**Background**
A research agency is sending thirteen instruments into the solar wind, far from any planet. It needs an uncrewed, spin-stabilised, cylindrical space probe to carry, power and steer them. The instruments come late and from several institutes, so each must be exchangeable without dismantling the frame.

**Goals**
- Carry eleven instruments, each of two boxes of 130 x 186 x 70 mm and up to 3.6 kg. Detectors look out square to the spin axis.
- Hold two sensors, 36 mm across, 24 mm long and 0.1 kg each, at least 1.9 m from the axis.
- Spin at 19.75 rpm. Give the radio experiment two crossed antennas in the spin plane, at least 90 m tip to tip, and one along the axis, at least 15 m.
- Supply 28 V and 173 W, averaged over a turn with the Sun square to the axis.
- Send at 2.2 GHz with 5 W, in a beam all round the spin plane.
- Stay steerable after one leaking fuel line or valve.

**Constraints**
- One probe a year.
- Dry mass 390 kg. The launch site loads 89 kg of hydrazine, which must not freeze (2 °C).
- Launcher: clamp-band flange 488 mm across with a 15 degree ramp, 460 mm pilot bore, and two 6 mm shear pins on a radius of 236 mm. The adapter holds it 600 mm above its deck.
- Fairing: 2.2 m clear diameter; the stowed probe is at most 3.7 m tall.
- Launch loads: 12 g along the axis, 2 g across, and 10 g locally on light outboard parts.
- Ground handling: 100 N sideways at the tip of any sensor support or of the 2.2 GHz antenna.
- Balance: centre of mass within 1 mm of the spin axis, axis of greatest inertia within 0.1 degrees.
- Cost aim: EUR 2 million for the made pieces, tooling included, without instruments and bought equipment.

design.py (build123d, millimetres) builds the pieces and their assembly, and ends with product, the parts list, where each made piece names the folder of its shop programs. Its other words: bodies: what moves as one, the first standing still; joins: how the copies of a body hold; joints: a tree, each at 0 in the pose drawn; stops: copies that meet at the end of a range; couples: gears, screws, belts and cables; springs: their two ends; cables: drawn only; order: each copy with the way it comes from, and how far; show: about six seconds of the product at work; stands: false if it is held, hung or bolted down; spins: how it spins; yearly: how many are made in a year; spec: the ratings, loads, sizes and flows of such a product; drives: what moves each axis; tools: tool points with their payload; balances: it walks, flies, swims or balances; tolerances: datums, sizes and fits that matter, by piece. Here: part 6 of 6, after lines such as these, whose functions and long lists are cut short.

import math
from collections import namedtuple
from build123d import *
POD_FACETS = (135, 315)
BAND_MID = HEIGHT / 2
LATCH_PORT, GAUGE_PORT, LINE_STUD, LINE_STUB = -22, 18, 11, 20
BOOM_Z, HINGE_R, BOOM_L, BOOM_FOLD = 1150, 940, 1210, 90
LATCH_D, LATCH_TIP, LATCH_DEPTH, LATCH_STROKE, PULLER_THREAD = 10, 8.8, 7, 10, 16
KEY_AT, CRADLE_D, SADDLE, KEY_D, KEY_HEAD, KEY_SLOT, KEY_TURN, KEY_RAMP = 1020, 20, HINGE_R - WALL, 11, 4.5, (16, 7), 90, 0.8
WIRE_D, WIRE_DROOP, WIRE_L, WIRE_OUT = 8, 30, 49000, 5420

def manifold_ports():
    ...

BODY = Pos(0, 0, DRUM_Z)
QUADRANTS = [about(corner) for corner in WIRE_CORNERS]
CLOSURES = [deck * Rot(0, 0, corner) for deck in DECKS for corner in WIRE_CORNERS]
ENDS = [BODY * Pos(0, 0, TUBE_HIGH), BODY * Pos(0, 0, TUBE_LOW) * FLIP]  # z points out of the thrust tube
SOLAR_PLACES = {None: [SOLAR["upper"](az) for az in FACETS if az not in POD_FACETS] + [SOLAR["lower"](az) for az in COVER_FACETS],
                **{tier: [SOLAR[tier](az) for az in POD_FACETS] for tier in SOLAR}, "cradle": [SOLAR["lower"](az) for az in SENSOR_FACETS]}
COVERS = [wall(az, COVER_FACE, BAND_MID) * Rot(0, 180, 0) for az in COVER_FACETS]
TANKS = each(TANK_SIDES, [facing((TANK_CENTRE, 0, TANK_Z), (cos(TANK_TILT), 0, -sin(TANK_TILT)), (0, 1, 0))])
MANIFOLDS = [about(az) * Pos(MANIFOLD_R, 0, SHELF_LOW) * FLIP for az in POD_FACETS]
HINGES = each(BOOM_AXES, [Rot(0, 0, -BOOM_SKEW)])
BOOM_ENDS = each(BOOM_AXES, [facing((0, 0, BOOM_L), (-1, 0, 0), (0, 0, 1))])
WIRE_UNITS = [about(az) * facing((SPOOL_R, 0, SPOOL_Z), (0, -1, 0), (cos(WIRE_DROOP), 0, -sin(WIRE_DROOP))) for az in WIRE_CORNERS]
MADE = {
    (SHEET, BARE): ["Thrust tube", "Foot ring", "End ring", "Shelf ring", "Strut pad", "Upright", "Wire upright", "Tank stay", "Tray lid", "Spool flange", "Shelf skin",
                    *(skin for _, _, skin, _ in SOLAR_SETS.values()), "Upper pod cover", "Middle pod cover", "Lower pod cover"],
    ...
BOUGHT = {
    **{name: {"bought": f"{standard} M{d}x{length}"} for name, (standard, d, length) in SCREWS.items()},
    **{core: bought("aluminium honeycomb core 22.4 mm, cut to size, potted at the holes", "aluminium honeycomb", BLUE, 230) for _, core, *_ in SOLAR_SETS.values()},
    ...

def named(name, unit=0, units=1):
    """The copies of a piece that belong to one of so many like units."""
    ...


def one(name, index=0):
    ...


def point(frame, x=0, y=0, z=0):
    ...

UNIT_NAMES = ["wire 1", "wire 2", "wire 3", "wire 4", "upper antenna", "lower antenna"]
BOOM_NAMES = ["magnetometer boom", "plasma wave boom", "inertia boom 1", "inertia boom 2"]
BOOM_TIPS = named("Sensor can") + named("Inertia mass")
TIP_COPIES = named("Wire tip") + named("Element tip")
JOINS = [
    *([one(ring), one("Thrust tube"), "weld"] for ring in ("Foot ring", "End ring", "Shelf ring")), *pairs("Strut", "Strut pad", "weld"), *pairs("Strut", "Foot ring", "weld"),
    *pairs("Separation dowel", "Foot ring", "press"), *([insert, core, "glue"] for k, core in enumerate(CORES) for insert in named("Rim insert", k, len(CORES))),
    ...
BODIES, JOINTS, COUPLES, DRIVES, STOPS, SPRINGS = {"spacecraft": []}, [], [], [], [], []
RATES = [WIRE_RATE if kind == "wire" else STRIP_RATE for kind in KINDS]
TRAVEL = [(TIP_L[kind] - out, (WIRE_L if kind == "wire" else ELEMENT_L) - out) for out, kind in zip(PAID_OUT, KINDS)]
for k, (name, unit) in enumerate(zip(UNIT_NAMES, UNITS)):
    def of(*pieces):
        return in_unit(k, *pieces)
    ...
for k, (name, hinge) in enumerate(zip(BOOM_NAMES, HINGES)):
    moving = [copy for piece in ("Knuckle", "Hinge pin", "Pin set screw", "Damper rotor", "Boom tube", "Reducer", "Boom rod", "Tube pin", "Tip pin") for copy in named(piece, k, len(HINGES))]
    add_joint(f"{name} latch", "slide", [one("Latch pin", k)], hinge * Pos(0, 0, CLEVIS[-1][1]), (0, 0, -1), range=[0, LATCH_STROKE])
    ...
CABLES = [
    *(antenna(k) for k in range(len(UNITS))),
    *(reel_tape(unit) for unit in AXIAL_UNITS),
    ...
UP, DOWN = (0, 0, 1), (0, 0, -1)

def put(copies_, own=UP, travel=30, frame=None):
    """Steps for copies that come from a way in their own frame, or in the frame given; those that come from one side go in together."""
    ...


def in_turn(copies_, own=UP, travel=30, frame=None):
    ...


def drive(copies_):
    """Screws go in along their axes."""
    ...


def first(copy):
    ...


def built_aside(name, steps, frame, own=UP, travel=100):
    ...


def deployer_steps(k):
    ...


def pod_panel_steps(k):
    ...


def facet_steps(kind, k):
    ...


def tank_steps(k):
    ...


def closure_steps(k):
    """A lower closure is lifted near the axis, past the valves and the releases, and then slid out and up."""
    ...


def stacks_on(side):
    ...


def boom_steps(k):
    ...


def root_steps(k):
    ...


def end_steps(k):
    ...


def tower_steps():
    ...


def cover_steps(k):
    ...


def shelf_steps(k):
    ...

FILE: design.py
def manifold_steps(k):
    units = [step for name in manifold_ports() for step in put(named(name, k, len(MANIFOLDS)), UP, LINE_STUD + 2)]
    return built_aside(f"manifold {k + 1}", [*first(one("Manifold", k)), *units], MANIFOLDS[k], UP, 30)


def damper_steps():
    steps = [*first(one("Damper tube")), *put(named("Damper end") + named("Damper cap"), DOWN, 10), *put(named("Damper seal"), UP, 5), *drive(named("Damper plug"))]
    return [*built_aside("nutation damper", steps, BODY, UP, 20), *drive(named("Damper screw"))]


def steps_of(make_steps, count):
    return [step for k in range(count) for step in make_steps(k)]


ORDER = [
    *first(one("Thrust tube")), *put(one("Shelf ring"), UP, 570), *put(one("Foot ring"), DOWN, 12), *put(one("End ring"), UP, 12),
    *put(named("Strut"), UP, 20), *put(named("Strut pad")), *put(named("Tube bush"), UP, 10),
    *steps_of(shelf_steps, len(QUADRANTS)), *steps_of(lambda k: drive(named("Shelf screw", k, len(QUADRANTS))), len(QUADRANTS)),
    *put(named("Junction", 1, 2), UP, 20), *stacks_on(-1), *steps_of(lambda k: built_aside(f"{UNIT_NAMES[k]} deployer", deployer_steps(k), BODY, DOWN, 300), len(WIRE_UNITS)), *drive(named("Hanger screw")),
    *steps_of(tank_steps, len(TANKS)), *drive(named("Tank bracket screw")),
    *damper_steps(), *steps_of(manifold_steps, len(MANIFOLDS)), *drive(named("Manifold screw")),
    *put(named("Junction", 0, 2), UP, 20), *steps_of(root_steps, len(HINGES)), *stacks_on(1),
    *steps_of(end_steps, len(ENDS)), *put(named("Separation dowel"), UP, 20), *drive(named("Bulkhead screw")), *put(named("Separation ring")), *drive(named("Separation screw")),
    *put(named("Upright") + named("Wire upright"), (1, 0, 0), 40), *drive(named("Upright screw")),
    *put(named("Ring bar", 0, 2), DOWN, 25), *put(named("Ring bar", 1, 2), UP, 25), *drive(named("Ring screw")),
    *in_turn(named("Trim weight"), (1, 0, 0), 40), *(step for screw in named("Trim screw") for step in drive([screw])),
    *put(named("Boom panel"), UP, 130), *steps_of(pod_panel_steps, len(POD_FACETS)), *drive(named("Panel screw")),
    *(step for kind, places in SOLAR_PLACES.items() for k in range(len(places)) for step in facet_steps(kind, k)), *drive(named("Facet screw")),
    # With both ends and the band still open, the facets and the pods are plugged in, and the fuel lines are welded and tried for leaks
    *steps_of(boom_steps, len(HINGES)), *steps_of(cover_steps, len(COVERS)), *drive(named("Cover screw")),
    *steps_of(closure_steps, len(CLOSURES)), *drive(named("Closure screw")),
    *steps_of(lambda rim: put(named("Rim cleat", rim, 2), (-1, 0, 0), 20) + drive(named("Cleat screw", rim, 2)), 2),
    *tower_steps(), *put(TIP_COPIES),
]



def latches(stroke):
    return {f"{name} latch": stroke for name in BOOM_NAMES}


def keys(angle):
    return {f"{name} key": angle for name in BOOM_NAMES}


def booms(angle):
    return {name: angle for name in BOOM_NAMES}


def reels(share):
    turns = {name: (1 - share) * travel[0] / rate for name, travel, rate in zip(UNIT_NAMES, TRAVEL, RATES)}
    return {**{f"{name} reel": turn for name, turn in turns.items()}, **{f"{name} carriage": turns[name] * WIRE_D / 360 for name in UNIT_NAMES[:len(WIRE_UNITS)]}}


SHOW = [
    {"move": latches(LATCH_STROKE), "seconds": 0.2},
    {"move": {**booms(BOOM_FOLD), **reels(0)}, "seconds": 1.2},
    {"move": keys(KEY_TURN), "seconds": 0.2},
    {"move": {**keys(0), "spin": 24}, "seconds": 0.2, "steady": True},
    {"move": {**booms(0), "spin": 166}, "seconds": 1.2, "steady": True},
    {"move": {**latches(0), "spin": 190}, "seconds": 0.2, "steady": True},
    {"move": {**reels(1), "spin": 474}, "seconds": 2.4, "steady": True},
    {"move": {"spin": 540}, "seconds": 0.56, "steady": True},
]

product = {
    "name": "ISEE-3 / space probe",
    "yearly": 1,
    "pieces": {**{name: {"folder": name.lower().replace(" ", "_"), "material": material, "finish": finish} for (material, finish), names in MADE.items() for name in names}, **BOUGHT},
    "bodies": BODIES,
    "joins": JOINS,
    "joints": JOINTS,
    "stops": STOPS,
    "couples": COUPLES,
    "drives": DRIVES,
    "springs": SPRINGS,
    "tools": [{"on": tip, "at": point(end), "payload_kg": 0.1} for tip, end in zip(BOOM_TIPS[:2], BOOM_ENDS)],
    "spins": {"axis": [0, 0, 1], "at": point(BODY, 0, 0, BAND_MID)},
    # Where two dowels locate a piece, their holes are reamed through at assembly: the foot ring's after welding
    "tolerances": {"together": [["Foot ring", "Lower bulkhead"], ["Lower bulkhead", "Separation ring"], ["Boom bracket", "Clevis"]]},
    "cables": CABLES,
    "order": ORDER,
    "show": SHOW,
    "balances": True,
    "stands": False,
    "spec": {"grams": 390000, "volts": 28, "watts": 173,  # dry; 89 kg of hydrazine is loaded at the launch site
             "loads": [{"in": one(shell), "bar": 21} for shell in ("Tank dome", "Tank cone")],
             "hot": {copy: celsius for name, celsius in (("Tank heater", 30), ("Thruster valve", 50), ("Chamber", 800)) for copy in named(name)}},
}
